**Two-player handheld LCD game**

**Who it is for, and why**
- Children from about seven, and their families, on journeys and at home. Most pocket games are played alone. This one lets two players sit face to face and shoot at each other on one screen.

**What it does**
- Each player steers a ship left and right, and fires. Both have the same controls and an equal view.
- Shared functions: start for one player, start for two, contrast, sound, off.
- Both players press at once, and every press must count.

**Size and mass**
- At most 170 × 105 mm, and 15 mm thick over everything.
- At most 110 g with batteries.
- Visible picture at least 50 × 32 mm, readable in room light.

**Use**
- Buttons travel at least 0.8 mm, click, and need less than 2 N.
- An excited child pushes with 10 N; no button may suffer.
- A 5 N thumb on the window must not touch the display glass.
- At least 300 hours of play on one set of batteries that any shop sells.
- The sound is heard with the game lying on a table.
- It travels in school bags. A flat object lying against it must not switch it on.

**Safety**
- Toy standard IEC 62115. A child must not reach the batteries without a tool, and no fastener may come loose when they are changed.

**Volume and cost**
- 100,000 a year.
- Cost to make: 6 euros or less, with batteries.

**Who makes it**
- We make calculators and toys. Our moulds open in one straight pull, without moving side cores.
- Assembly is by hand at benches, so parts should drop in from one side.

---

**What the thumbs ask for**

There are eleven controls: three for each player and five shared. The worst load is a 10 N push on any of them, and it must reach the hand behind the case without bending the board. The window has a load of its own, 5 N, which must stay off the glass. The batteries push on their cover all the time, and the cover must resist a child.

**A player at each end**

The players could sit along the long sides or at the ends. With a 56 × 35.6 mm window, the long sides leave 36 mm between the ships and the ends leave 56 mm, so the panels go at the ends. Both are the same, turned by 180°, so one set of parts serves both players.

The centre zone is 77 mm long, for a 64 mm glass and its fence. Two 37.5 mm ends bring the length to 152 mm. The ends fall by 2.5° and narrow by 6° a side.

The shared keys stand in a row along one long side. The window stays in the middle so that both players see it equally, so the other side gets a strip of equal width. The case is 93 mm wide.

**Batteries that fit under the screen**

Two AAA cells under the board would need 10.5 mm for the cell, 1.2 mm for a door and 6.8 mm for all above: 18.5 mm, against 15. Beside the board they fit, but weigh about 23 g and take the game to 117 g, over the 110 allowed.

CR2032 coin cells are 3.2 mm thick and weigh 3 g. One holds about 220 mAh. At an estimated 1 mA that is 220 hours, which is too few, so there are two: 440 hours. Each feeds the controller through a diode of its own, so that neither charges the other. A reflective display needs no lamp.

The stack from the back is: door 1.2, cell 3.2, contact leaf 0.8, board 1, cushion 1, glass 2.6, shell ledge 0.8, window pane 1 and recess 0.4. That makes 12 mm.

**A click with real travel**

Bought tact switches move about 0.25 mm, short of the 0.8 mm asked, and eleven of them cost more than rubber. Silicone domes with carbon pills close gold combs on the board itself. Three mats carry all eleven domes, and the two end mats are alike.

A cap at rest holds its dome down by 0.5 mm, which takes out rattle and presses the flange against the shell. The pill then has 0.9 mm to go. The web is a cone about 0.43 mm thick in 50 Shore A silicone. I estimate a peak of 1.4 N, still to be tested.

The board is the lower stop. Ribs in the lower shell, 1 mm thick at the foot and 0.93 mm at the top, touch its underside below every dome, so 10 N on the middle of a cap, over the 3 mm of a pill, loads the rib with at most 10/(3·0.93) = 3.6 MPa. A button's flange starts 1.9 mm above the mat, so that a cap pressed at its rim can tilt and still close.

Each control has its own input on the controller, so presses at the same moment can't be confused.

**Joining the glass to the board**

Soldered pins would add handwork. Instead, the upper glass plate overhangs by 2.5 mm on both long edges, and a layered rubber strip under each ledge conducts through its height. The strip is 2.7 mm high in a gap of 2.3 mm: a squeeze of 15%. Eight board screws, four along each strip, hold that gap; I estimate 11% where the board bows most. A foam frame, squeezed from 1.5 to 1 mm, holds the glass up in its pocket. The pocket has a gap for the glass's end seal, so the display goes in one way round only.

**Keeping thumbs off the glass**

A clear 1 mm polycarbonate pane is bonded to a ledge, 0.8 mm above the glass. Over the 58 × 37.6 mm opening, 5 N bends it by 0.17·F·b²/(E·t³) = 0.17·5·37.6²/2300 = 0.52 mm. A 0.5 mm pane would have only an eighth of that bending stiffness.

**A battery door that children can't open**

A lid with two screws would need two captive screws and two inserts. A sliding door needs one of each. Tabs and hooks hold it down against the leaves, which press with about 1.5 N on each cell, and a 3 mm slide frees it. A springy tongue holds it while the screw is out.

The screw is an M2 with a 1.5 mm neck. Its thread can't fall through the door's 1.7 mm hole, but if it is pulled while being undone, it can wind back out along the path it formed there. A brass insert takes the thread, since this screw is undone at every change of cells.

**Moulds, dies and bought parts**

Shells, door, buttons and keys are ABS, injection moulded in steel tools, which 100,000 a year justify. The main walls are 1.8 mm and the floor is 1.4 mm. All shapes open along the pull; the door has windows through which the steel forms its hooks. All five keys are one shape, to save a mould.

The mats are compression moulded with their pills cured in. Films, pane and cushion are cut on steel-rule dies, which cost little. The cell contacts are 0.25 mm stainless spring strip from a progressive die. The board is 1 mm glass-epoxy with all parts on its underside.

Display, rubber strips, cells, piezo disc, screws and insert are bought.

**Nearly everything drops into the upper shell**

1. Solder and test the board with its cell contacts.
2. Lay the upper shell face down and heat-set the insert.
3. Drop in caps, mats, display, cushion and rubber strips.
4. Lower the board and drive its eight screws.
5. Glue the piezo disc into the lower shell and solder its leads; their slack lets the case lie open.
6. Close the case with six screws.
7. Turn it over, bond the pane and stick on the three films.
8. Turn it face down again and fit the cells, the door and its screw. At this first fitting the screw forms its way through the door's web.

**Check against the brief**

- Size: met, 152 × 93 × 13.4 mm over the arrow buttons, against 170 × 105 × 15.
- Mass: not yet shown. The estimate is 100 g against 110: glass 17, board 19 (126 × 80 × 1 mm), cells 6, the rest about 58. That rest has to be worked out part by part before release.
- Picture: met, 56 × 35.6 mm against 50 × 32. Contrast in room light, seen from both ends, is to be tested. A TN glass reads best from one direction, so it must be ordered with that toward a long side, to favour neither player.
- Travel: met, 0.9 mm on all eleven, against 0.8. Force and click: to be tested.
- 10 N push: every dome has a rib below it. The give of the floor between the fingers, and a push at a button's rim, are to be tested.
- Presses at once: separate inputs allow it; to be tested with the game code.
- 5 N on the window: met by calculation, with 0.28 mm left.
- 300 hours: 440 estimated; the current is to be measured. CR2032 cells are commonly sold in shops.
- Sound on a table: the six holes open into a channel 0.3 mm deep. To be tested.
- Bag: met by calculation. Collars guard the two start keys. Level with the closed key, a collar would meet a small flat object just as the key closes, with no margin, so the collars stand 0.3 mm higher. The key's top closes at 13.2 − 0.9 = 12.3 mm, and the collar stops the object at 12.6 mm. A round fingertip 12 mm across dips 4.1²/(8·6) = 0.35 mm into the collar's 4.1 mm opening, which is only just enough. That a child's finger still closes the key, with less than 2 N, is to be tested.
- Battery access: a tool is needed. The screw can still be wound out of the door, so it needs a stop that its thread can't pass, such as a ring on the neck with room for it in the door's tube; this isn't in the model yet. Tests to IEC 62115 are to be done. Parents need a screwdriver for every change.
- Cost: not costed, so the limit of 6 euros with batteries stays open; parts, bench time and the share of the tools have to be priced before release. The shared mats, the single key shape, the contacts on the board and the simple moulds serve it.
- Moulds: met, no side cores.
- Assembly: met in part. The inside drops into the upper shell from one side, except the sounder, which is glued into the lower shell; the pane and films go on from the front. A question to the buyer: can your benches accept the sounder's separate step and two turns of the case?

The controller's game code, the key legends and the exact conductive grade of the pills are still to be settled.

design.py (build123d, millimetres) builds the pieces and their assembly, and ends with product, the parts list, where each made piece names the folder of its shop programs. Its other words: bodies: what moves as one, the first standing still; joins: how the copies of a body hold; joints: a tree, each at 0 in the pose drawn; after: joints that move first; holds_by: the pair that keeps a setting, or hand, or load; lifted: off the floor for this move; stops: copies that meet at the end of a range; followers: pushed along until they touch; cables: drawn only; order: each copy with the way it comes from, and how far; show: about six seconds of the product at work; comes_out: pulls right out; bends: pressed aside as the other moves; limbs: a latch, tab or flap that bends as part of its piece; yearly: how many are made in a year; spec: the ratings, loads, sizes and flows of such a product.

FILE: design.py
"""Two-player handheld LCD game."""
from collections import namedtuple
from functools import cache
from math import copysign, cos, radians, tan

from build123d import *


# Case
LENGTH, WIDTH, HEIGHT, CORNER_R, EDGE_R = 152, 93, 12, 5, 0.3
GROOVE_X, GROOVE_W = 38.5, 0.6  # cross grooves between the centre and the ends
TAPER, SLOPE = 6, 2.5  # degrees by which the ends narrow and fall
SHOULDER_W, SHOULDER_R, SHOULDER_ARC = 6.5, 20, 25  # the top rolls off toward the long edges
BAND_Z, LEDGE_Z, SKIRT_Z = 3.7, 5.5, 6.5  # top of the bevel, and both edges of the seam's groove
BEVEL, BEVEL_STEP, BAND_R, BAND_DRAFT, DRAFT = 35, 1.4, 0.5, 5, 1  # the bevel starts BEVEL_STEP inside the outline
NOTCHES, NOTCH_PITCH, NOTCH_W, NOTCH_Y, NOTCH_Z, NOTCH_DEPTH, NOTCH_R = 13, 4.25, 2.1, 41.6, 8.2, 0.35, 0.5
CHANNEL_X, CHANNEL_W, CHANNEL_DEPTH = 38, 5.5, 0.3  # two shallow channels
WALL, TOP_WALL, FLOOR, RIB, ROOT_R = 1.8, 1.8, 1.4, 1, 0.3
LIP_INSET, LIP_Z = 0.9, 7.3  # the lower shell's lip seats in a rebate
PLAY = 0.2  # a side, round what slides or is laid in

# Overlays and window
RECESS, FILM, FILM_R, FILM_GAP = 0.4, 0.3, 0.8, 0.5  # FILM_GAP: round a cap
CENTRE_L, CENTRE_W = 72, 78.6
PANEL_FROM, PANEL_TO, PANEL_BORDER = 3.8, 32, 7  # down the slope from the groove
WINDOW_L, WINDOW_W = 56, 35.6  # cut out of the dark film over a clear pane, since nothing is printed
PANE_T, PANE_LAP, OPENING_LAP = 1, 3, 1  # the pane guards the glass, and is bonded to a ledge beyond the window

# Buttons, as on the right-hand panel, and keys
BUTTON_X, FIRE_Y, FIRE_D, FIRE_TOP = 55.4, -22.7, 10.8, 12.8
PAIR_Y, PAIR_PITCH, ARROW_TOP = 17.6, 18, 13.4
ARROW_W, ARROW_BACK, ARROW_TIP, ARROW_ANGLE = 8.8, 5.2, 7, 40  # back and tip from the dome's axis
KEYS, START_KEYS, KEY_PITCH, KEY_Y, KEY_W, KEY_L = 5, 2, 11.5, -32.1, 3.8, 7
KEY_TOP, COLLAR_W, COLLAR_GUARD = 13.2, 0.7, 0.3  # the start keys are as high as the others, and close COLLAR_GUARD below the top of their collars
CAP_R, CAP_EDGE = 0.7, 0.3
STROKE, SEAT_Z, CAP_WALL, CORE_R = 0.9, 8.9, 1.1, 0.5  # SEAT_Z: the caps' underside, where the domes bear
FLANGE, FLANGE_T = 1, 0.9  # a button's flange is 1.9 clear of the mat, so that it closes when pressed at its rim

# Board and mats
BOARD_L, BOARD_W, BOARD_T, BOARD_Z, BOARD_R = 126, 80, 1, 5.2, 2
HEAD_FREE, HOLE_FREE = 5, 1.3  # no copper under a screw's head or next to a hole
MAT_T, MAT_W, MAT_R, MAT_PINCH = 0.8, 12, 2, 0.1
DOME_D, PLUNGER_D, PRELOAD = 5.8, 3.4, 0.5  # a cap at rest holds its dome down by PRELOAD
WEB, WEB_FOOT, WEB_TOP = 0.55, 0.5, 2  # the cone that buckles; WEB is taken level
PILL_D, PILL_T = 3, 0.5
VENT_W, VENT_DEPTH, VENT_OFFSET = 0.8, 0.3, 2.2
PEG_D, PIN_D, MAT_HOLE, PIN_HOLE, BOSS_HOLE = 2.6, 1.6, 1.9, 2.1, 5
END_PEG_YS, KEY_PEG_X = (PAIR_Y, -7.5), 1.5 * KEY_PITCH

# Display
GLASS_L, GLASS_W, GLASS_LEDGE, GLASS_T, GLASS_Z = 64, 45, 2.5, 1.3, 9.8  # GLASS_T: each plate with its polariser
SEAL_L, SEAL_T, SEAL_GAP = 8, 0.8, 12  # resin over the fill port; its gap in the fence lets the glass in one way round only
STRIP_L, STRIP_W, STRIP_H = 63.6, 2.1, 2.7  # elastomer connector, free; squeezed by 15%, or by 11% once the board gives
CUSHION_L, CUSHION_W, CUSHION_RIM, CUSHION_T = 63.6, 39.6, 4, 1.5  # free; squeezed by 33%

# Screws: 2 mm thread-forming
SCREW_D, HEAD_D, HEAD_H, CASE_SCREW, BOARD_SCREW = 2, 3.8, 1.66, 6, 5
PILOT_D, CLEAR_D, BOSS_D, COUNTERBORE_D, TIP_ROOM = 1.55, 2.3, 4.2, 4.4, 0.5  # PILOT_D: at its floor
HEAD_Z, BOSS_Z, TIE_W = 2, 3.3, 3.4
CORNER_SCREW, SIDE_SCREW, DOOR_SCREW, BOARD_SCREW_Y = (67, 32), (31.5, -35), (0, 29), 25.5

# The door's lock: a necked M2 screw, captive behind a hole smaller than its thread, and a brass insert
LOCK_L, LOCK_THREAD, LOCK_PITCH, LOCK_NECK, LOCK_HEAD_D, LOCK_HEAD_H = 6, 2.4, 0.4, 1.5, 4.5, 1.2
LOCK_Z, LOCK_WEB, LOCK_HOLE, LOCK_BORE, LOCK_CUP_D = 1.4, 1, 1.7, 5, 7.4  # LOCK_Z: the head's seat
INSERT_D, INSERT_L, INSERT_Z, INSERT_BOSS_D, INSERT_HOLE = 3, 4, 5, 6, 6.6  # INSERT_HOLE: in the board

# Cells (IEC CR2032), contacts, door and sounder
CELL_D, CELL_H, CELL_CAP_D, CELL_CAP_H, WELL_D = 20, 3.2, 17.5, 0.4, 20.3
CELL_X, CELL_Y, BAY_WALL = 12, 13, 1.2
LEAF_T, LEAF_R, LEG_W, LEG_L, LEG_HOLE, MINUS_HOLE_D = 0.25, 1, 1, 1.4, 1.2, 1.6
MINUS_X, MINUS_W, MINUS_FOOT, MINUS_ARM, MINUS_TIP, MINUS_ANGLE, TIP_ANGLE = 9, 3, 3, 11, 1, 3.5, 15
NECK_L, SOLDER_HOLE = 0.5, 1.5
PLUS_ROOT, PLUS_BASE, PLUS_BACK, PLUS_NECK, PLUS_W = (-7, -10.4), 11.5, 1.5, 1, 2  # a U that stands on its edge; the leaf's root from the cell's middle
PLUS_ARM, PLUS_TIP_W, PLUS_GAP, PLUS_ANGLE = 8.5, 1, 0.2, 3  # the leaf tapers, and is PLUS_GAP clear of the board
LEAD_W, LEAD_L, LEAD_ANGLE = 2.5, 1.9, 40  # the lip ends outside the well even with the leaf free
MINUS_FREE, PLUS_FREE = 4, 7  # degrees that the leaves are bent further than they sit: 1.5 N on a cell's face, 0.9 N on its rim
DOOR_W, DOOR_Y, DOOR_T, DOOR_LAND, DOOR_SLIDE = 50, -2.5, 1.2, 0.6, 3
TAB_X, TAB_W, TAB_T, TAB_LAP, TAB_LEAD, HOOK_Y = 20, 5, 1.2, 2.6, 0.4, 35
CATCH_Y, CATCH_W, CATCH_SLIT, BUMP_H, BUMP_RAMP = 33.5, 6, 1, 0.6, 30  # the tongue bends by 0.4, and frees the door at about 7 N
NAIL_L, NAIL_W = 6, 4
GRIPS, GRIP_PITCH, GRIP_L = 5, 2, 16
PIEZO_AT, PIEZO_D, PIEZO_T, CERAMIC_D, PIEZO_Z = (CHANNEL_X, -14), 20, 0.2, 15, 3
SOUND_D, SOUND_PITCH, SOUND_HOLES = 1.8, 3.2, (2, 3)  # in a channel, so that a table doesn't shut them
WIRE_AT, WIRE_PITCH, WIRE_HOLE = (39, 4), 3, 0.9
LOOP_W, LOOP_L = 7, 22  # slack in the leads, so that they are soldered with the case open

# Worked out
BOARD_TOP = BOARD_Z + BOARD_T
CEILING = HEIGHT - TOP_WALL
COLLAR_TOP = KEY_TOP - STROKE + COLLAR_GUARD
BAY_TOP = FLOOR + BAY_WALL
CUP_D = COUNTERBORE_D + 2 * BAY_WALL  # round a sunk screw head
LOCK_TRAVEL = INSERT_Z - LOCK_Z - LOCK_WEB  # the thread draws right back into the door
DOOR_EDGE, DOOR_END = (WIDTH / 2 - BEVEL_STEP - (BAND_Z - z) * tan(radians(BEVEL)) for z in (0, DOOR_T - DOOR_LAND))
BUMP_L = BUMP_H + PLAY + BUMP_H / tan(radians(BUMP_RAMP))
PILL_Z = STROKE + PRELOAD  # above the board, with the dome free
TIE_Y = (GLASS_W / 2 + CAP_WALL + BOARD_SCREW_Y) / 2
STRIP_Y = (GLASS_W - GLASS_LEDGE) / 2
BEND_R = LEAF_R + LEAF_T / 2
FOOT_X = MINUS_X - BEND_R
SOLDER_X = FOOT_X - (NECK_L + MINUS_FOOT) / 2
BASE_END = (PLUS_BASE - PLUS_NECK, -PLUS_BACK - 2 * BEND_R)  # from the root of the plus leaf, as are its legs
PLUS_LEGS = [(BASE_END[0] - LEG_W, BASE_END[1]), (-PLUS_NECK - BEND_R, BASE_END[1] / 2)]  # one on each side of the point of contact
MINUS_HOLE, PLUS_HOLES = (MINUS_X - 2 * PLAY, 0), [(PLUS_ROOT[0] + x, PLUS_ROOT[1] + y) for x, y in PLUS_LEGS]  # from the middle of a cell
KEY_XS = [(i - KEYS // 2) * KEY_PITCH for i in range(KEYS)]
ARROWS = [(PAIR_Y + PAIR_PITCH / 2, 0), (PAIR_Y - PAIR_PITCH / 2, 180)]
END_DOME_YS = [y for y, _ in ARROWS] + [FIRE_Y]
PEGS = [(s * BUTTON_X, s * y) for s in (1, -1) for y in END_PEG_YS] + [(s * KEY_PEG_X, KEY_Y) for s in (1, -1)]
BOARD_SCREWS = [(i * KEY_PITCH, t * BOARD_SCREW_Y) for i in (-2.5, -0.5, 0.5, 2.5) for t in (1, -1)]  # four along each connector
SIDE_SCREWS = [(s * SIDE_SCREW[0], s * SIDE_SCREW[1]) for s in (1, -1)]
CASE_SCREWS = [(s * CORNER_SCREW[0], t * CORNER_SCREW[1]) for s in (1, -1) for t in (1, -1)] + SIDE_SCREWS
BOARD_HOLES = [(BOARD_SCREWS, CLEAR_D, HEAD_FREE), (SIDE_SCREWS, BOSS_HOLE, BOSS_HOLE + HOLE_FREE),
               ([DOOR_SCREW], INSERT_HOLE, INSERT_HOLE + HOLE_FREE), (PEGS, PIN_HOLE, PIN_HOLE + HOLE_FREE)]  # places, diameter, circle free of copper
CELLS = [(s * CELL_X, CELL_Y) for s in (-1, 1)]
WIRES = [(WIRE_AT[0] + i * WIRE_PITCH, WIRE_AT[1]) for i in range(2)]
ENDS = [Rot(0, 0, 180), Rot(0, 0, 0)]  # left player, right player
PANEL = Pos(GROOVE_X, 0, HEIGHT) * Rot(0, SLOPE, 0)
UP, DOWN = (Align.CENTER, Align.CENTER, Align.MIN), (Align.CENTER, Align.CENTER, Align.MAX)


def half_width(x):
    return WIDTH / 2 - max(abs(x) - GROOVE_X, 0) * tan(radians(TAPER))


def level(z):
    return Plane.XY.offset(z)


def oblong(length, width, r, x=0, y=0):
    """Corners (x, y, radius) of a rounded rectangle."""
    return [(x + s * length / 2, y + t * width / 2, r) for s, t in ((-1, -1), (1, -1), (1, 1), (-1, 1))]


def arrow(grow=0, x=0, y=0, turn=0):
    """Corners of an arrow button, grown all round."""
    half, back, tip = ARROW_W / 2 + grow, ARROW_BACK + grow, ARROW_TIP + grow / cos(radians(ARROW_ANGLE))
    side, way = tip - half * tan(radians(ARROW_ANGLE)), cos(radians(turn))
    return [(x + way * u, y + way * v, max(CAP_R + grow, CORE_R)) for u, v in ((-half, -back), (half, -back), (half, side), (0, tip), (-half, side))]


def key(grow=0, x=0, y=0):
    return oblong(KEY_W + 2 * grow, KEY_L + 2 * grow, max(CAP_R + grow, CORE_R), x, y)


def panel(grow=0):
    """Corners of an end overlay; its long edges follow the taper of the case."""
    ends = (PANEL_FROM - grow, PANEL_TO + grow)
    return [(u, s * (half_width(GROOVE_X + u) - PANEL_BORDER + grow), FILM_R + grow) for s in (-1, 1) for u in ends[::-s]]


def rounded(corners):
    with BuildSketch() as face:
        Polygon(*[c[:2] for c in corners], align=None)
        fillet(face.vertices(), corners[0][2])
    return face.sketch


def arrow_face(grow):
    return rounded(arrow(grow))


def key_face(grow):
    return rounded(key(grow))


def fire_face(grow):
    with BuildSketch() as face:
        Circle(FIRE_D / 2 + grow)
    return face.sketch


BUTTONS = [(arrow_face, Pos(BUTTON_X, y) * Rot(0, 0, turn)) for y, turn in ARROWS] + [(fire_face, Pos(BUTTON_X, FIRE_Y))]


def drafted(face, grow, z0, z1):
    """A cap's outline, grown all round at z0, rising to z1 with draft."""
    with BuildPart() as prism:
        for z in (z0, z1):
            with BuildSketch(level(z)):
                add(face(grow - (z - z0) * tan(radians(DRAFT))))
        loft(ruled=True)
    return prism.part


def plan(inset=0):
    """The outline of the case."""
    xs = (-LENGTH / 2, -GROOVE_X, GROOVE_X, LENGTH / 2)
    with BuildSketch() as face:
        Polygon(*[(x, s * half_width(x)) for s in (-1, 1) for x in xs[::-s]], align=None)
        fillet(face.vertices().filter_by(lambda v: abs(v.X) > GROOVE_X + 1), CORNER_R)
        if inset:
            offset(amount=-inset)
    return face.sketch


def hull(inset=0, drop=0):
    """The upper shell as a solid, with its sides set in and its top set down."""
    with BuildPart() as body:
        for x in (-LENGTH / 2 - 1, -GROOVE_X, GROOVE_X, LENGTH / 2 + 1):
            z = HEIGHT - drop - (abs(x) - GROOVE_X) * tan(radians(SLOPE))
            with BuildSketch(Plane.YZ.offset(x)):
                with BuildLine():
                    y = half_width(x) - SHOULDER_W
                    right = JernArc((y, z), (1, 0), SHOULDER_R, -SHOULDER_ARC)
                    left = JernArc((-y, z), (-1, 0), SHOULDER_R, SHOULDER_ARC)
                    Line((-y, z), (y, z))
                    Polyline(right @ 1, ((right @ 1).X, 0), ((left @ 1).X, 0), left @ 1)
                make_face()
        loft(ruled=True)
        with BuildSketch(level(SKIRT_Z)):
            add(plan(inset))
        extrude(amount=HEIGHT - SKIRT_Z + 1, taper=DRAFT, mode=Mode.INTERSECT)
    return body.part


@cache
def upper_outside():
    """The upper shell before it is hollowed."""
    with BuildPart() as marks:
        with BuildSketch(Plane.XZ.offset(NOTCH_Y)):
            with Locations((0, NOTCH_Z + HEIGHT / 2)), GridLocations(NOTCH_PITCH, 0, NOTCHES, 1):
                RectangleRounded(NOTCH_W, HEIGHT, NOTCH_R)
        extrude(amount=SHOULDER_W)
        mirror(about=Plane.XZ)
        with GridLocations(2 * GROOVE_X, 0, 2, 1):
            Box(GROOVE_W, WIDTH + 2, HEIGHT + 1, align=UP)
        add(hull(NOTCH_DEPTH, NOTCH_DEPTH), mode=Mode.SUBTRACT)
    with BuildPart() as body:
        add(hull())
        sides = body.faces().filter_by(lambda face: abs(face.normal_at().Z) < 0.1)
        fillet(sides.edges().filter_by(lambda edge: edge.bounding_box().min.Z > LIP_Z), EDGE_R)
        add(marks.part, mode=Mode.SUBTRACT)
        # Recesses for the overlays, rebate for the pane
        with BuildSketch(level(HEIGHT)):
            RectangleRounded(CENTRE_L + PLAY * 2, CENTRE_W + PLAY * 2, FILM_R + PLAY)
        with BuildSketch(*[Plane(end * PANEL) for end in ENDS]):
            add(rounded(panel(PLAY)))
        extrude(amount=-RECESS, taper=BAND_DRAFT, mode=Mode.SUBTRACT)
        with BuildSketch(level(HEIGHT - RECESS)):
            RectangleRounded(WINDOW_L + 2 * (PANE_LAP + PLAY), WINDOW_W + 2 * (PANE_LAP + PLAY), FILM_R + PLAY)
        extrude(amount=-PANE_T, mode=Mode.SUBTRACT)
        # Collars that guard the start keys
        with Locations(*[(x, KEY_Y) for x in KEY_XS[:START_KEYS]]):
            add(drafted(key_face, PLAY + COLLAR_W, HEIGHT - RECESS, COLLAR_TOP))
        fillet(body.edges().group_by(Axis.Z)[-1], CAP_EDGE)
    return body.part


def make_upper_shell():
    with BuildPart() as inside:  # all that stands in the hollow
        with BuildSketch(level(HEIGHT)):  # fence round the display
            RectangleRounded(GLASS_L + 2 * (PLAY + CAP_WALL), GLASS_W + 2 * (PLAY + CAP_WALL), CAP_WALL)
        extrude(amount=BOARD_TOP + PLAY - HEIGHT, taper=DRAFT / 2)
        with BuildSketch(level(BOARD_TOP)):
            Rectangle(GLASS_L + 2 * PLAY, GLASS_W + 2 * PLAY)
            with Locations((-GLASS_L / 2, 0)):
                Rectangle(4 * CAP_WALL, SEAL_GAP)
        extrude(amount=GLASS_Z - BOARD_TOP, taper=DRAFT / 2, mode=Mode.SUBTRACT)
        with BuildSketch(level(BOARD_TOP + PLAY)):  # ties from the fence to the board's bosses
            with Locations(*[(x, copysign(TIE_Y, y)) for x, y in BOARD_SCREWS]):
                Rectangle(TIE_W, 2 * (BOARD_SCREW_Y - TIE_Y))
        extrude(amount=HEIGHT - BOARD_TOP, taper=-DRAFT)
        for places, d, z in ((CASE_SCREWS, BOSS_D, BOSS_Z), (BOARD_SCREWS, BOSS_D, BOARD_TOP), ([DOOR_SCREW], INSERT_BOSS_D, INSERT_Z),
                             (PEGS, PEG_D, BOARD_TOP + MAT_T - MAT_PINCH), (PEGS, PIN_D, BOARD_Z + PLAY)):
            with Locations(level(z)), Locations(*places):
                Cone(d / 2, d / 2 + (HEIGHT - z) * tan(radians(DRAFT)), HEIGHT - z, align=UP)
    with BuildPart() as room:
        add(hull(WALL, TOP_WALL))
        with BuildSketch(level(SKIRT_Z)):
            add(plan(LIP_INSET - PLAY))
        extrude(amount=LIP_Z - SKIRT_Z, taper=DRAFT)
        with BuildSketch(*[Plane(end).offset(SEAT_Z) for end in ENDS]):  # level seats for the buttons' flanges
            add([place * face(FLANGE + 2 * PLAY) for face, place in BUTTONS])
        extrude(amount=FLANGE_T)
        add(inside.part, mode=Mode.SUBTRACT)
    with BuildPart() as shell:
        add(upper_outside())
        add(room.part, mode=Mode.SUBTRACT)
        add(inside.part & Box(LENGTH, WIDTH, SKIRT_Z, align=UP, mode=Mode.PRIVATE))
        # Guides for the caps, opening for the display
        with Locations(*ENDS):
            add([place * drafted(face, PLAY, SEAT_Z, HEIGHT) for face, place in BUTTONS], mode=Mode.SUBTRACT)
        with Locations(*[(x, KEY_Y) for x in KEY_XS]):
            add(drafted(key_face, PLAY, CEILING, KEY_TOP), mode=Mode.SUBTRACT)
        with BuildSketch(level(GLASS_Z)):
            RectangleRounded(WINDOW_L + 2 * OPENING_LAP, WINDOW_W + 2 * OPENING_LAP, FILM_R)
        extrude(amount=HEIGHT - GLASS_Z, mode=Mode.SUBTRACT)
        # Pilot holes, and the hole for the insert
        with Locations(DOOR_SCREW):
            Cylinder(INSERT_D / 2, CEILING, align=UP, mode=Mode.SUBTRACT)
        for places, z in ((CASE_SCREWS, HEAD_Z + CASE_SCREW), (BOARD_SCREWS, BOARD_Z + BOARD_SCREW)):
            with Locations(*places):
                Cone(PILOT_D / 2 + (z + TIP_ROOM) * tan(radians(DRAFT / 2)), PILOT_D / 2, z + TIP_ROOM, align=UP, mode=Mode.SUBTRACT)
    return shell.part


@cache
def lower_outside():
    """The lower shell up to its ledge, before it is hollowed."""
    with BuildPart() as body:
        with BuildSketch(level(LEDGE_Z)):
            add(plan())
        extrude(amount=BAND_Z - LEDGE_Z, taper=BAND_DRAFT)
        fillet(body.edges().group_by(Axis.Z)[0], BAND_R)
        with BuildSketch(level(BAND_Z)):
            add(plan(BEVEL_STEP))
        extrude(amount=-BAND_Z, taper=BEVEL)
        with GridLocations(2 * CHANNEL_X, 0, 2, 1):
            Box(CHANNEL_W, WIDTH, CHANNEL_DEPTH, align=UP, mode=Mode.SUBTRACT)
        # Counterbores, the door's bay and the dimple for its catch
        with BuildSketch():
            with Locations(*CASE_SCREWS):
                Circle(COUNTERBORE_D / 2)
        extrude(amount=HEAD_Z, taper=DRAFT, mode=Mode.SUBTRACT)
        with BuildSketch(level(FLOOR)):
            with Locations((0, DOOR_Y)):
                Rectangle(DOOR_W + 2 * PLAY, WIDTH, align=(Align.CENTER, Align.MIN))
        extrude(amount=-FLOOR, taper=-DRAFT, mode=Mode.SUBTRACT)
        with Locations((0, DOOR_END - BUMP_L / 2 - PLAY / 2, DOOR_T)):
            Box(CATCH_W + CATCH_SLIT, BUMP_L - PLAY / 2, BUMP_H + PLAY / 2, align=UP, mode=Mode.SUBTRACT)
    return body.part

def make_lower_shell():
    with BuildPart() as room:
        with BuildSketch(level(LIP_Z)):
            add(plan(WALL))
        extrude(amount=LEDGE_Z - LIP_Z, taper=DRAFT / 2)
        extrude(room.faces().sort_by(Axis.Z)[0], amount=LEDGE_Z - FLOOR, taper=BEVEL)
        # Roof of the bay, screw bosses, the sounder's ring
        with BuildSketch(level(FLOOR)):
            with Locations((0, DOOR_Y - BAY_WALL)):
                Rectangle(DOOR_W + 2 * (PLAY + BAY_WALL), WIDTH, align=(Align.CENTER, Align.MIN))
        extrude(amount=BAY_WALL, mode=Mode.SUBTRACT)
        with BuildSketch(level(FLOOR)):
            with Locations(*CASE_SCREWS):
                Circle(CUP_D / 2)
        extrude(amount=BOSS_Z - FLOOR, taper=DRAFT, mode=Mode.SUBTRACT)
        with BuildSketch(level(FLOOR)):
            with Locations(PIEZO_AT):
                Circle(PIEZO_D / 2 + PLAY)
                Circle(PIEZO_D / 2 - RIB, mode=Mode.SUBTRACT)
        extrude(amount=PIEZO_Z - FLOOR, mode=Mode.SUBTRACT)
        # Cell wells and the ribs under the keys, which all carry the board
        with BuildSketch(level(FLOOR)):
            with Locations(*CELLS):
                Circle(WELL_D / 2 + BAY_WALL)
            with GridLocations(2 * BUTTON_X, 0, 2, 1):
                Rectangle(RIB, 2 * max(END_DOME_YS) + DOME_D)
            with Locations((0, KEY_Y)):
                Rectangle(2 * KEY_XS[-1] + DOME_D, RIB)
        extrude(amount=BOARD_Z - FLOOR, taper=DRAFT / 2, mode=Mode.SUBTRACT)
        fillet(room.edges().filter_by_position(Axis.Z, FLOOR, FLOOR).filter_by(Plane.XY), ROOT_R)
        with Locations(level(BAY_TOP)), Locations(*CELLS), Locations((0, -WELL_D / 2)):  # way for the plus contact
            Box(WELL_D, NAIL_W, BOARD_Z - BAY_TOP, align=UP)
    with BuildPart() as shell:
        add(lower_outside())
        with BuildSketch(level(LEDGE_Z)):
            add(plan(LIP_INSET))
        extrude(amount=LIP_Z - LEDGE_Z, taper=DRAFT / 2)
        add(room.part, mode=Mode.SUBTRACT)
        # Through the floor
        with BuildSketch():
            with Locations(*CASE_SCREWS):
                Circle(CLEAR_D / 2)
            with Locations(PIEZO_AT), GridLocations(SOUND_PITCH, SOUND_PITCH, *SOUND_HOLES):
                Circle(SOUND_D / 2)
        extrude(amount=BOSS_Z, mode=Mode.SUBTRACT)
        # Through the roof of the bay: wells with a nail notch on the outer side, slots for the leaves' lips and the door's tabs, hooks and cup
        with BuildSketch(level(FLOOR)):
            with Locations(*CELLS):
                Circle(WELL_D / 2)
            with Locations((0, CELL_Y)), GridLocations(2 * CELL_X + WELL_D, 0, 2, 1):
                RectangleRounded(NAIL_W, NAIL_L, CAP_R)
        extrude(amount=BOARD_Z - FLOOR, taper=-DRAFT / 2, mode=Mode.SUBTRACT)
        with BuildSketch(level(FLOOR)):
            with Locations(*CELLS), Locations((0, -WELL_D / 2)):
                RectangleRounded(LEAD_W + 2 * RIB, NAIL_W, CAP_R)
            with Locations((TAB_X, 0), (-TAB_X, 0)):
                with Locations((0, DOOR_Y - TAB_LAP)):
                    Rectangle(TAB_W + 2 * PLAY, TAB_LAP + TAB_T + DOOR_SLIDE + PLAY, align=(Align.CENTER, Align.MIN))
                with Locations((0, HOOK_Y - PLAY)):
                    Rectangle(TAB_W + 2 * PLAY, PLAY + TAB_T + DOOR_SLIDE, align=(Align.CENTER, Align.MIN))
            with Locations(DOOR_SCREW), Locations((0, DOOR_SLIDE / 2)):
                SlotCenterToCenter(DOOR_SLIDE, LOCK_CUP_D + 4 * PLAY, rotation=90)
        extrude(amount=BAY_WALL, mode=Mode.SUBTRACT)
    return shell.part


def make_battery_door():
    with BuildPart() as door:
        with BuildSketch(Plane.YZ):
            Polygon((DOOR_Y, 0), (DOOR_EDGE, 0), (DOOR_END, DOOR_T - DOOR_LAND), (DOOR_END, DOOR_T), (DOOR_Y, DOOR_T), align=None)
        extrude(amount=DOOR_W / 2, both=True)
        # Two tabs lie on the floor, two hooks on the roof of the bay
        for y, z in ((DOOR_Y, FLOOR), (HOOK_Y, BAY_TOP)):
            with BuildSketch(Plane.YZ.offset(TAB_X), Plane.YZ.offset(-TAB_X)):
                Polygon((y, DOOR_T), (y + TAB_T, DOOR_T), (y + TAB_T, z + TAB_T), (y - TAB_LAP, z + TAB_T),
                        (y - TAB_LAP, z + TAB_LEAD), (y - TAB_LAP + 2 * TAB_LEAD, z), (y, z), align=None)
            extrude(amount=TAB_W / 2, both=True)
        with Locations((TAB_X, HOOK_Y), (-TAB_X, HOOK_Y)):  # windows, through which the mould forms the hooks
            Box(TAB_W, TAB_LAP, DOOR_T, align=(Align.CENTER, Align.MAX, Align.MIN), mode=Mode.SUBTRACT)
        # The catch: a tongue between two slits, whose bump clicks in behind the rim of the bay
        with BuildSketch():
            with Locations((0, DOOR_END)), GridLocations(CATCH_W + CATCH_SLIT, 0, 2, 1):
                SlotOverall(2 * (DOOR_END - CATCH_Y), CATCH_SLIT, rotation=90)
        extrude(amount=DOOR_T, mode=Mode.SUBTRACT)
        with BuildSketch(Plane.YZ):
            with Locations((DOOR_END, DOOR_T)):
                Polygon((0, 0), (-BUMP_H, BUMP_H), (-BUMP_H - PLAY, BUMP_H), (-BUMP_L, 0), align=None)
        extrude(amount=CATCH_W / 2, both=True)
        # A screw keeps children from the cells: it clamps this tube to the insert, and its thread can't pass the web
        for d, z0, z1, mode in ((LOCK_CUP_D, DOOR_T, LOCK_Z + LOCK_WEB, Mode.ADD), (LOCK_BORE, DOOR_T, INSERT_Z, Mode.ADD),
                                (LOCK_BORE, 0, LOCK_Z, Mode.SUBTRACT), (CLEAR_D + PLAY, INSERT_Z, LOCK_Z + LOCK_WEB, Mode.SUBTRACT)):
            with BuildSketch(level(z0)), Locations(DOOR_SCREW):
                Circle(d / 2)
            extrude(amount=z1 - z0, taper=DRAFT, mode=mode)
        with Locations(DOOR_SCREW):
            Hole(LOCK_HOLE / 2)
        with BuildSketch():  # thumb grip, over the cells so that the thumb holds them down
            with Locations((0, CELL_Y)), GridLocations(0, GRIP_PITCH, 1, GRIPS):
                SlotOverall(GRIP_L, GRIP_PITCH / 2)
        extrude(amount=CHANNEL_DEPTH, mode=Mode.SUBTRACT)
    return door.part


def button(face, top):
    """A cored cap."""
    height = top - SEAT_Z
    with BuildPart() as core:
        add(drafted(face, -CAP_WALL, 0, height - CAP_WALL))
        fillet(core.edges().group_by(Axis.Z)[-1], ROOT_R)
        with BuildSketch(level(height)):
            Rectangle(2 * FIRE_D, CAP_WALL)
            Rectangle(CAP_WALL, 2 * FIRE_D)
        extrude(amount=-height, taper=DRAFT / 2, mode=Mode.SUBTRACT)
    with BuildPart() as cap:
        add(drafted(face, 0, FLANGE_T, height))
        fillet(cap.edges().group_by(Axis.Z)[-1], CAP_EDGE)
        extrude(face(FLANGE), amount=FLANGE_T)
        add(core.part, mode=Mode.SUBTRACT)
    return cap.part


def make_fire_button():
    return button(fire_face, FIRE_TOP)


def make_arrow_button():
    return button(arrow_face, ARROW_TOP)


def make_function_key():
    """Its origin is where the dome bears, on a rib across the core. Flange and core."""
    seat, height = CEILING - SEAT_Z, KEY_TOP - SEAT_Z
    with BuildPart() as cap:
        add(drafted(key_face, 0, seat, height))
        fillet(cap.edges().group_by(Axis.Z)[-1], CAP_EDGE)
        extrude(key_face(FLANGE), amount=seat)
        add(drafted(key_face, -CAP_WALL, 0, height - CAP_WALL), mode=Mode.SUBTRACT)
        with BuildSketch():
            Rectangle(KEY_W - CAP_WALL, RIB)
        extrude(amount=height - CAP_WALL, taper=-DRAFT / 2)
    return cap.part


def mat(domes, pegs, notches=()):
    """A row of domes along x, linked underneath by an air channel."""
    r, foot, top = PLUNGER_D / 2, DOME_D / 2, SEAT_Z + PRELOAD - BOARD_TOP
    slope = (WEB_TOP - WEB_FOOT) / (foot - r)
    middle, span = (min(domes) + max(domes)) / 2, max(domes) - min(domes)
    with BuildPart() as dome:
        with BuildSketch(Plane.XZ):
            Polygon((0, PILL_Z + PILL_T), (r - PLAY, PILL_Z + PILL_T), (r - PLAY, WEB_TOP), (r, WEB_TOP), (foot, WEB_FOOT), (foot, 0), (foot + WEB, 0),
                    (foot + WEB - (MAT_T - WEB_FOOT) / slope, MAT_T), (r, WEB_TOP + WEB * slope), (r, top), (0, top), align=None)
        revolve(axis=Axis.Z)
    with BuildPart() as sheet:
        with BuildSketch():
            with Locations((middle, 0)):
                RectangleRounded(span + MAT_W, MAT_W, MAT_R)
            for places, d in (([(x, 0) for x in domes], DOME_D + PLAY), ([(x, 0) for x in pegs], MAT_HOLE), (notches, BOSS_HOLE)):
                if places:
                    with Locations(*places):
                        Circle(d / 2, mode=Mode.SUBTRACT)
        extrude(amount=MAT_T)
        with Locations(*[(x, 0) for x in domes]):
            add(dome.part)
        with Locations((middle, -VENT_OFFSET)):
            Box(span, VENT_W, VENT_DEPTH, align=UP, mode=Mode.SUBTRACT)
    return sheet.part


def make_end_mat():
    return mat(END_DOME_YS, END_PEG_YS)


def make_key_mat():
    return mat(KEY_XS, (KEY_PEG_X, -KEY_PEG_X), [(x, y - KEY_Y) for x, y in BOARD_SCREWS if y < 0])


def make_contact_pill():
    with BuildPart() as pill:
        Cylinder(PILL_D / 2, PILL_T, align=UP)
    return pill.part


def die_cut(thickness, outline, *holes):
    with BuildPart() as sheet:
        with BuildSketch():
            add(rounded(outline))
            for hole in holes:
                add(hole, mode=Mode.SUBTRACT)
        extrude(amount=thickness)
    return sheet.part


CENTRE_OUTLINE = oblong(CENTRE_L, CENTRE_W, FILM_R)
CENTRE_HOLES = [oblong(WINDOW_L, WINDOW_W, FILM_R)] + [key(2 * PLAY + COLLAR_W * (i < START_KEYS), x, KEY_Y) for i, x in enumerate(KEY_XS)]
PANE_OUTLINE = oblong(WINDOW_L + 2 * PANE_LAP, WINDOW_W + 2 * PANE_LAP, FILM_R)
CUSHION_OUTLINE = oblong(CUSHION_L, CUSHION_W, FILM_R)
CUSHION_HOLE = oblong(CUSHION_L - 2 * CUSHION_RIM, CUSHION_W - 2 * CUSHION_RIM, FILM_R)


def make_centre_overlay():
    return die_cut(FILM, CENTRE_OUTLINE, *map(rounded, CENTRE_HOLES))


def make_end_overlay():
    return die_cut(FILM, panel(), *[Pos(-GROOVE_X, 0) * place * face(FILM_GAP) for face, place in BUTTONS])


def make_window_pane():
    return die_cut(PANE_T, PANE_OUTLINE)


def make_display_cushion():  # at its free thickness
    return die_cut(CUSHION_T, CUSHION_OUTLINE, rounded(CUSHION_HOLE))


def make_circuit_board():
    legs = [([(x + u, y + v) for x, y in CELLS for u, v in holes], d) for holes, d in (([MINUS_HOLE], MINUS_HOLE_D), (PLUS_HOLES, LEG_HOLE))]
    with BuildPart() as board:
        with BuildSketch():
            RectangleRounded(BOARD_L, BOARD_W, BOARD_R)
            for places, d in [holes[:2] for holes in BOARD_HOLES] + legs + [(WIRES, WIRE_HOLE)]:
                with Locations(*places):
                    Circle(d / 2, mode=Mode.SUBTRACT)
        extrude(amount=BOARD_T)
    return board.part


def bent_strip(start, heading, runs):
    """Side view of a strip: straight runs, each with the bend (degrees, to the left) that follows it."""
    with BuildSketch() as side:
        with BuildLine():
            at, way = Vector(start), Vector(1, 0).rotate(Axis.Z, heading)
            for length, angle in runs:
                at = Line(at, at + way * length) @ 1
                if angle:
                    bend = JernArc(at, way, BEND_R, angle)
                    at, way = bend @ 1, bend % 1
        trace(line_width=LEAF_T)
    return side.sketch


def make_minus_contact():  # as it sits on the cell
    """Its origin is on the board's underside, over the middle of the cell."""
    with BuildPart() as leaf:
        with BuildSketch(Plane.XZ):
            add(bent_strip((MINUS_X, LEG_L), -90, [(LEG_L - LEAF_R, -90), (MINUS_FOOT, MINUS_ANGLE), (MINUS_ARM, -TIP_ANGLE), (MINUS_TIP, 0)]))
        extrude(amount=MINUS_W / 2, both=True)
        with Locations((FOOT_X - NECK_L, 0, 0)), GridLocations(0, LEG_W + MINUS_W, 1, 2):
            Box(MINUS_W, MINUS_W, 4 * LEG_L, align=(Align.MIN, Align.CENTER, Align.CENTER), mode=Mode.SUBTRACT)
        with Locations((SOLDER_X, 0, 0)):  # the foot is soldered through this hole
            Hole(SOLDER_HOLE / 2)
    return leaf.part


def make_plus_contact():  # as it sits against the cell
    """Its origin is on the board's underside, at the root of the leaf."""
    tip = -PLUS_GAP - PLUS_TIP_W
    with BuildPart() as leaf:
        with BuildSketch(Plane.XZ):
            Polygon((0, -PLUS_W), (PLUS_ARM - LEAD_W, tip), (PLUS_ARM, tip), (PLUS_ARM, -PLUS_GAP), (0, -PLUS_GAP), align=None)
        extrude(amount=LEAF_T / 2, both=True)
        with BuildSketch(Plane.YZ.offset(PLUS_ARM)):  # lead-in for the cell
            add(bent_strip((0, tip), -90, [(LEAF_T, -LEAD_ANGLE), (LEAD_L, 0)]))
        extrude(amount=-LEAD_W)
    with BuildPart() as contact:
        with BuildSketch(level(-PLUS_W)):
            add(bent_strip(BASE_END, 180, [(PLUS_BASE, -90), (PLUS_BACK, -90), (PLUS_NECK, PLUS_ANGLE)]))
        extrude(amount=PLUS_W)
        with Locations((-NECK_L, 0, 0)):
            Box(PLUS_NECK, PLUS_NECK, PLUS_GAP, align=(Align.MIN, Align.CENTER, Align.MAX), mode=Mode.SUBTRACT)
        add(Pos(0, BEND_R) * Rot(0, 0, PLUS_ANGLE) * Pos(0, -BEND_R) * leaf.part)
        with Locations(*[Location(leg, turn) for leg, turn in zip(PLUS_LEGS, (0, 90))]):
            Box(LEG_W, LEAF_T, LEG_L, align=UP)
    return contact.part


def make_display():
    """Its origin is the middle of its face. The upper plate overhangs on both long edges."""
    with BuildPart() as glass:
        for width, thickness in ((GLASS_W, GLASS_T), (GLASS_W - 2 * GLASS_LEDGE, 2 * GLASS_T)):
            Box(GLASS_L, width, thickness, align=DOWN)
        with Locations((-(GLASS_L + SEAL_T) / 2, 0, -GLASS_T)):
            Box(SEAL_T, SEAL_L, GLASS_T)
    return glass.part


def make_elastomer_connector():
    with BuildPart() as strip:
        Box(STRIP_L, STRIP_W, STRIP_H, align=UP)
    return strip.part


def make_cell():  # plus face down
    with BuildPart() as cell:
        Cylinder(CELL_D / 2, CELL_H - CELL_CAP_H, align=UP)
        Cylinder(CELL_CAP_D / 2, CELL_H, align=UP)
    return cell.part


def make_piezo_disc():
    with BuildPart() as disc:
        Cylinder(PIEZO_D / 2, PIEZO_T, align=UP)
        Cylinder(CERAMIC_D / 2, 2 * PIEZO_T, align=UP)
    return disc.part


def screw(shank, head_d, head_h):
    """A pan head with a cross recess, on a shank given as (radius, z) from its tip."""
    head = head_d / 2
    with BuildPart() as body:
        with BuildSketch(Plane.XZ):
            Polygon(*shank, (head, 0), (head, 0.6 * head_h), (0.7 * head, head_h), (0, head_h), align=None)
        revolve(axis=Axis.Z)
        with BuildSketch(level(head_h)):
            Rectangle(SCREW_D, SCREW_D / 4)
            Rectangle(SCREW_D / 4, SCREW_D)
        extrude(amount=-0.6 * head_h, mode=Mode.SUBTRACT)
    return body.part


def make_screw(length):
    r = SCREW_D / 2
    return screw([(0, -length), (r / 5, -length), (r, 1.6 * r - length), (r, 0)], HEAD_D, HEAD_H)


def make_door_screw():
    r, neck, z = SCREW_D / 2, LOCK_NECK / 2, LOCK_THREAD - LOCK_L
    return screw([(0, -LOCK_L), (neck, -LOCK_L), (r, r - neck - LOCK_L), (r, z), (neck, z), (neck, 0)], LOCK_HEAD_D, LOCK_HEAD_H)


def make_door_insert():
    with BuildPart() as insert:
        Cylinder(INSERT_D / 2, INSERT_L, align=DOWN)
        Hole(SCREW_D / 2)
    return insert.part


Cap = namedtuple("Cap", "copy joint place mat")
CAPS = [Cap(f"Arrow button-{2 * i + k + 1}", f"player {i + 1} {way}", end * BUTTONS[k][1], f"End mat-{i + 1}")
        for i, end in enumerate(ENDS) for k, way in enumerate(("right", "left"))]
CAPS += [Cap(f"Fire button-{i + 1}", f"player {i + 1} fire", end * BUTTONS[-1][1], f"End mat-{i + 1}") for i, end in enumerate(ENDS)]
CAPS += [Cap(f"Function key-{i + 1}", joint, Pos(KEY_XS[i], KEY_Y), "Key mat-1")
         for i, joint in enumerate(("one player", "two players", "contrast", "sound", "off"))]


def seats(piece):
    return [Pos(0, 0, SEAT_Z) * cap.place for cap in CAPS if cap.copy.startswith(piece)]

if __name__ == "__main__":
    arrow_button, fire_button, function_key = make_arrow_button(), make_fire_button(), make_function_key()
    end_mat, pill, end_overlay, connector = make_end_mat(), make_contact_pill(), make_end_overlay(), make_elastomer_connector()
    minus, plus, cell = make_minus_contact(), make_plus_contact(), make_cell()
    case_screw, board_screw = make_screw(CASE_SCREW), make_screw(BOARD_SCREW)
    assembly = Compound(children=[
        Location() * make_upper_shell(),  # Upper shell-1
        Location() * make_lower_shell(),  # Lower shell-1
        Location() * make_battery_door(),  # Battery door-1
        *[place * arrow_button for place in seats("Arrow")],  # Arrow button
        *[place * fire_button for place in seats("Fire")],  # Fire button
        *[place * function_key for place in seats("Function")],  # Function key
        *[end * Location((BUTTON_X, 0, BOARD_TOP), (0, 0, 90)) * end_mat for end in ENDS],  # End mat
        Location((0, KEY_Y, BOARD_TOP)) * make_key_mat(),  # Key mat-1
        *[Pos(0, 0, BOARD_TOP + PILL_Z) * cap.place * pill for cap in CAPS],  # Contact pill
        Location((0, 0, HEIGHT - RECESS)) * make_centre_overlay(),  # Centre overlay-1
        *[end * PANEL * Pos(0, 0, -RECESS) * end_overlay for end in ENDS],  # End overlay
        Location((0, 0, HEIGHT - RECESS - PANE_T)) * make_window_pane(),  # Window pane-1
        Location((0, 0, GLASS_Z)) * make_display(),  # Display-1
        Location((0, 0, BOARD_TOP)) * make_display_cushion(),  # Display cushion-1
        *[Location((0, s * STRIP_Y, BOARD_TOP)) * connector for s in (-1, 1)],  # Elastomer connector
        Location((0, 0, BOARD_Z)) * make_circuit_board(),  # Circuit board-1
        *[Location((x, y, BOARD_Z)) * minus for x, y in CELLS],  # Minus contact
        *[Location((x + PLUS_ROOT[0], y + PLUS_ROOT[1], BOARD_Z)) * plus for x, y in CELLS],  # Plus contact
        *[Location((x, y, DOOR_T)) * cell for x, y in CELLS],  # Cell
        Location((*PIEZO_AT, PIEZO_Z)) * make_piezo_disc(),  # Piezo disc-1
        *[Location((x, y, BOARD_Z), (180, 0, 0)) * board_screw for x, y in BOARD_SCREWS],  # Board screw
        *[Location((x, y, HEAD_Z), (180, 0, 0)) * case_screw for x, y in CASE_SCREWS],  # Case screw
        Location((*DOOR_SCREW, INSERT_Z), (180, 0, 0)) * make_door_insert(),  # Door insert-1
        Location((*DOOR_SCREW, LOCK_Z), (180, 0, 0)) * make_door_screw(),  # Door screw-1
    ])


def made(name, material, finish, **more):
    return {name: {"folder": name.lower().replace(" ", "_"), "material": material, "finish": finish, **more}}


def copies(name, count):
    return [f"{name}-{i + 1}" for i in range(count)]


def lead(hole, colour, r, z, loop_z):
    """From the sounder, round a loop, up into the board."""
    x, y = hole
    return {"d": 0.7, "finish": colour, "through": [["case", *point] for point in (
        ([x, PIEZO_AT[1] + r, z], [0, 1, 0.5]), ([x - LOOP_W, y + LOOP_L / 2, loop_z], [0, 1, 0]), ([x - LOOP_W / 2, y + LOOP_L, loop_z], [1, 0, 0]),
        ([x, y + LOOP_L / 2, loop_z], [0, -1, 0]), ([x, y, BOARD_Z], [0, 0, 1]))]}


def put(names, way=-1):
    return {"put": names, "from": [0, 0, way], "travel": 20}


GREY, YELLOW, CREAM = "#b9b6a0 plastic", "#f6b94a plastic", "#efecd2 plastic"
SPRING = "stainless spring steel 301"
PILLS = copies("Contact pill", len(CAPS))
MATS = {"left keypad": "End mat-1", "right keypad": "End mat-2", "centre keypad": "Key mat-1"}
CONTACTS = copies("Minus contact", 2) + copies("Plus contact", 2)
OVERLAYS = ["Centre overlay-1", *copies("End overlay", 2)]
UNLOCKED = round(360 * LOCK_TRAVEL / LOCK_PITCH)

product = {
    "name": "Two-player handheld LCD game",
    "yearly": 100000,
    "pieces": {
        **made("Upper shell", "ABS", GREY), **made("Lower shell", "ABS", GREY), **made("Battery door", "ABS", GREY),
        **made("Arrow button", "ABS", YELLOW), **made("Fire button", "ABS", YELLOW), **made("Function key", "ABS", CREAM),
        **made("End mat", "silicone", "light grey rubber"), **made("Key mat", "silicone", "light grey rubber"),  # 50 Shore A: a dome peaks at 1.4 N and snaps by about 45%
        **made("Contact pill", "silicone", "black rubber"),  # a conductive, carbon-filled grade
        **made("Centre overlay", "PC", "#3c3840 plastic"), **made("End overlay", "PC", "#5f8fa6 plastic"),  # film with an adhesive back
        **made("Window pane", "PC", "clear"), **made("Display cushion", "foam", "black foam"),  # a soft open-cell polyurethane foam
        **made("Circuit board", "FR4", "green"),
        **made("Minus contact", SPRING, "nickel", flexible=True), **made("Plus contact", SPRING, "nickel", flexible=True),
        "Display": {"bought": "reflective TN LCD glass 64 x 45, 4 x 25 segments, 3 V, with polarisers", "material": "glass", "finish": "#b3a991 plastic", "grams": 17},
        "Elastomer connector": {"bought": f"sponge-supported zebra elastomer connector {STRIP_L} x {STRIP_W} x {STRIP_H}, pitch 0.1", "material": "silicone", "finish": "pink rubber", "grams": 0.5},
        "Cell": {"bought": "CR2032 lithium coin cell 3 V", "material": "stainless steel 304", "finish": "nickel", "grams": 3},
        "Piezo disc": {"bought": "piezo sounder disc 20 mm 3 V with leads", "material": "brass C260", "finish": "brass", "grams": 0.8},
        "Board screw": {"bought": f"TAPPING {SCREW_D}x{BOARD_SCREW}"},
        "Case screw": {"bought": f"TAPPING {SCREW_D}x{CASE_SCREW}"},
        "Door screw": {"bought": f"captive pan-head screw M{SCREW_D} x {LOCK_L}, necked", "material": "bolt steel 23MnB4", "finish": "zinc steel", "grams": 0.25,
                       "threads": [{"male": True, "d": SCREW_D, "pitch": LOCK_PITCH, "from": [0, 0, LOCK_THREAD - LOCK_L], "to": [0, 0, -LOCK_L]}]},
        "Door insert": {"bought": f"INSERT M{SCREW_D}x{INSERT_L}"},
    },
    "bodies": {"case": ["Upper shell-1"], "door": ["Battery door-1"], "door screw": ["Door screw-1"], **{cap.joint: [cap.copy] for cap in CAPS}},
    "joins": [*[[name, "Upper shell-1", "glue"] for name in OVERLAYS], ["Window pane-1", "Upper shell-1", "glue"], ["Window pane-1", "Centre overlay-1", "glue"],
              ["Door insert-1", "Upper shell-1", "press"], ["Piezo disc-1", "Lower shell-1", "glue"], *[[name, "Circuit board-1", "solder"] for name in CONTACTS],
              *[[cap.mat, pill, "overmould"] for cap, pill in zip(CAPS, PILLS)]],
    "joints": [*[{"name": cap.joint, "type": "slide", "on": "case", "moves": cap.joint, "at": [cap.place.position.X, cap.place.position.Y, SEAT_Z],
                  "axis": [0, 0, -1], "range": [0, STROKE]} for cap in CAPS],
               # At the end of its slide the door is free, and is lifted off square to the slide
               {"name": "door", "type": "slide", "on": "case", "moves": "door", "at": [0, HOOK_Y, DOOR_T], "axis": [0, 1, 0], "range": [0, DOOR_SLIDE],
                "after": {"door screw": UNLOCKED}, "holds_by": ["Door screw-1", "Battery door-1"], "lifted": True},
               # The screw comes out of the insert, wholly into the door's tube, and then slides with the door; only its turning is a joint
               {"name": "door screw", "type": "screw", "on": "case", "moves": "door screw", "at": [*DOOR_SCREW, LOCK_Z], "axis": [0, 0, -1],
                "pitch": LOCK_PITCH, "range": [0, UNLOCKED], "comes_out": True, "lifted": True}],
    "limbs": [{"name": "catch", "of": "Battery door-1", "box": [[-(CATCH_W + CATCH_SLIT) / 2, CATCH_Y + CATCH_SLIT / 2, -PLAY], [(CATCH_W + CATCH_SLIT) / 2, WIDTH / 2, BAY_TOP]],
               "at": [0, CATCH_Y, DOOR_T / 2], "axis": [-1, 0, 0], "range": [0, 3]}],
    "followers": [{"joint": "catch", "between": ["Battery door-1", "Lower shell-1"], "toward": -1}],
    # A cap's lower stop is its pill on the board, well before its flange meets the mat; only the upper stop is listed
    "stops": [*[{"joint": cap.joint, "at": 0, "between": [cap.copy, "Upper shell-1"]} for cap in CAPS],
              *[{"joint": "door", "at": at, "between": ["Battery door-1", "Lower shell-1"]} for at in (0, DOOR_SLIDE)],
              {"joint": "door screw", "at": UNLOCKED, "between": ["Door screw-1", "Battery door-1"]}],
    "bends": [[cap.mat, cap.copy] for cap in CAPS],
    # The sounder's leads are soldered into the board just before the case is closed; the order has no step for it
    "cables": [lead(WIRES[0], "red plastic", CERAMIC_D / 4, PIEZO_Z + 2 * PIEZO_T, PIEZO_Z + 1), lead(WIRES[1], "black plastic", CERAMIC_D / 2, PIEZO_Z + PIEZO_T, PIEZO_Z)],
    "order": [
        {"put": ["Upper shell-1"]}, put(["Door insert-1"]),
        put([cap.copy for cap in CAPS]),
        # The pills are laid in the mats' moulds and cured there, not fitted afterwards
        *[{"group": group, "steps": [{"put": [name]}, put([pill for cap, pill in zip(CAPS, PILLS) if cap.mat == name])]} for group, name in MATS.items()],
        *[put(["@" + group]) for group in MATS],
        put(["Display-1"]), put(["Display cushion-1"]), put(copies("Elastomer connector", 2)),
        {"group": "board", "steps": [{"put": ["Circuit board-1"]}, put(CONTACTS)]}, put(["@board"]), put(copies("Board screw", len(BOARD_SCREWS))),
        {"group": "back", "steps": [{"put": ["Lower shell-1"]}, put(["Piezo disc-1"], 1)]}, put(["@back"]), put(copies("Case screw", len(CASE_SCREWS))),
        put(["Window pane-1"], 1), put(OVERLAYS, 1), put(copies("Cell", 2)),
        # At its first fitting the screw forms its way through the door's web
        {"put": ["Battery door-1"], "path": [[0, DOOR_SLIDE, 0], [0, 0, -10]]}, put(["Door screw-1"]),
    ],
    "show": [{"move": {joint: depth for joint in pressed}, "seconds": 0.4} for pressed in (
        ["two players"], ["player 1 left", "player 2 right"], ["player 1 fire"], ["player 1 right", "player 2 left"], ["player 2 fire"],
        ["player 1 fire", "player 2 fire"], ["sound"], ["off"]) for depth in (STROKE, 0)],
    "spec": {"size": [LENGTH, WIDTH, ARROW_TOP], "grams": 100, "volts": 3},
}
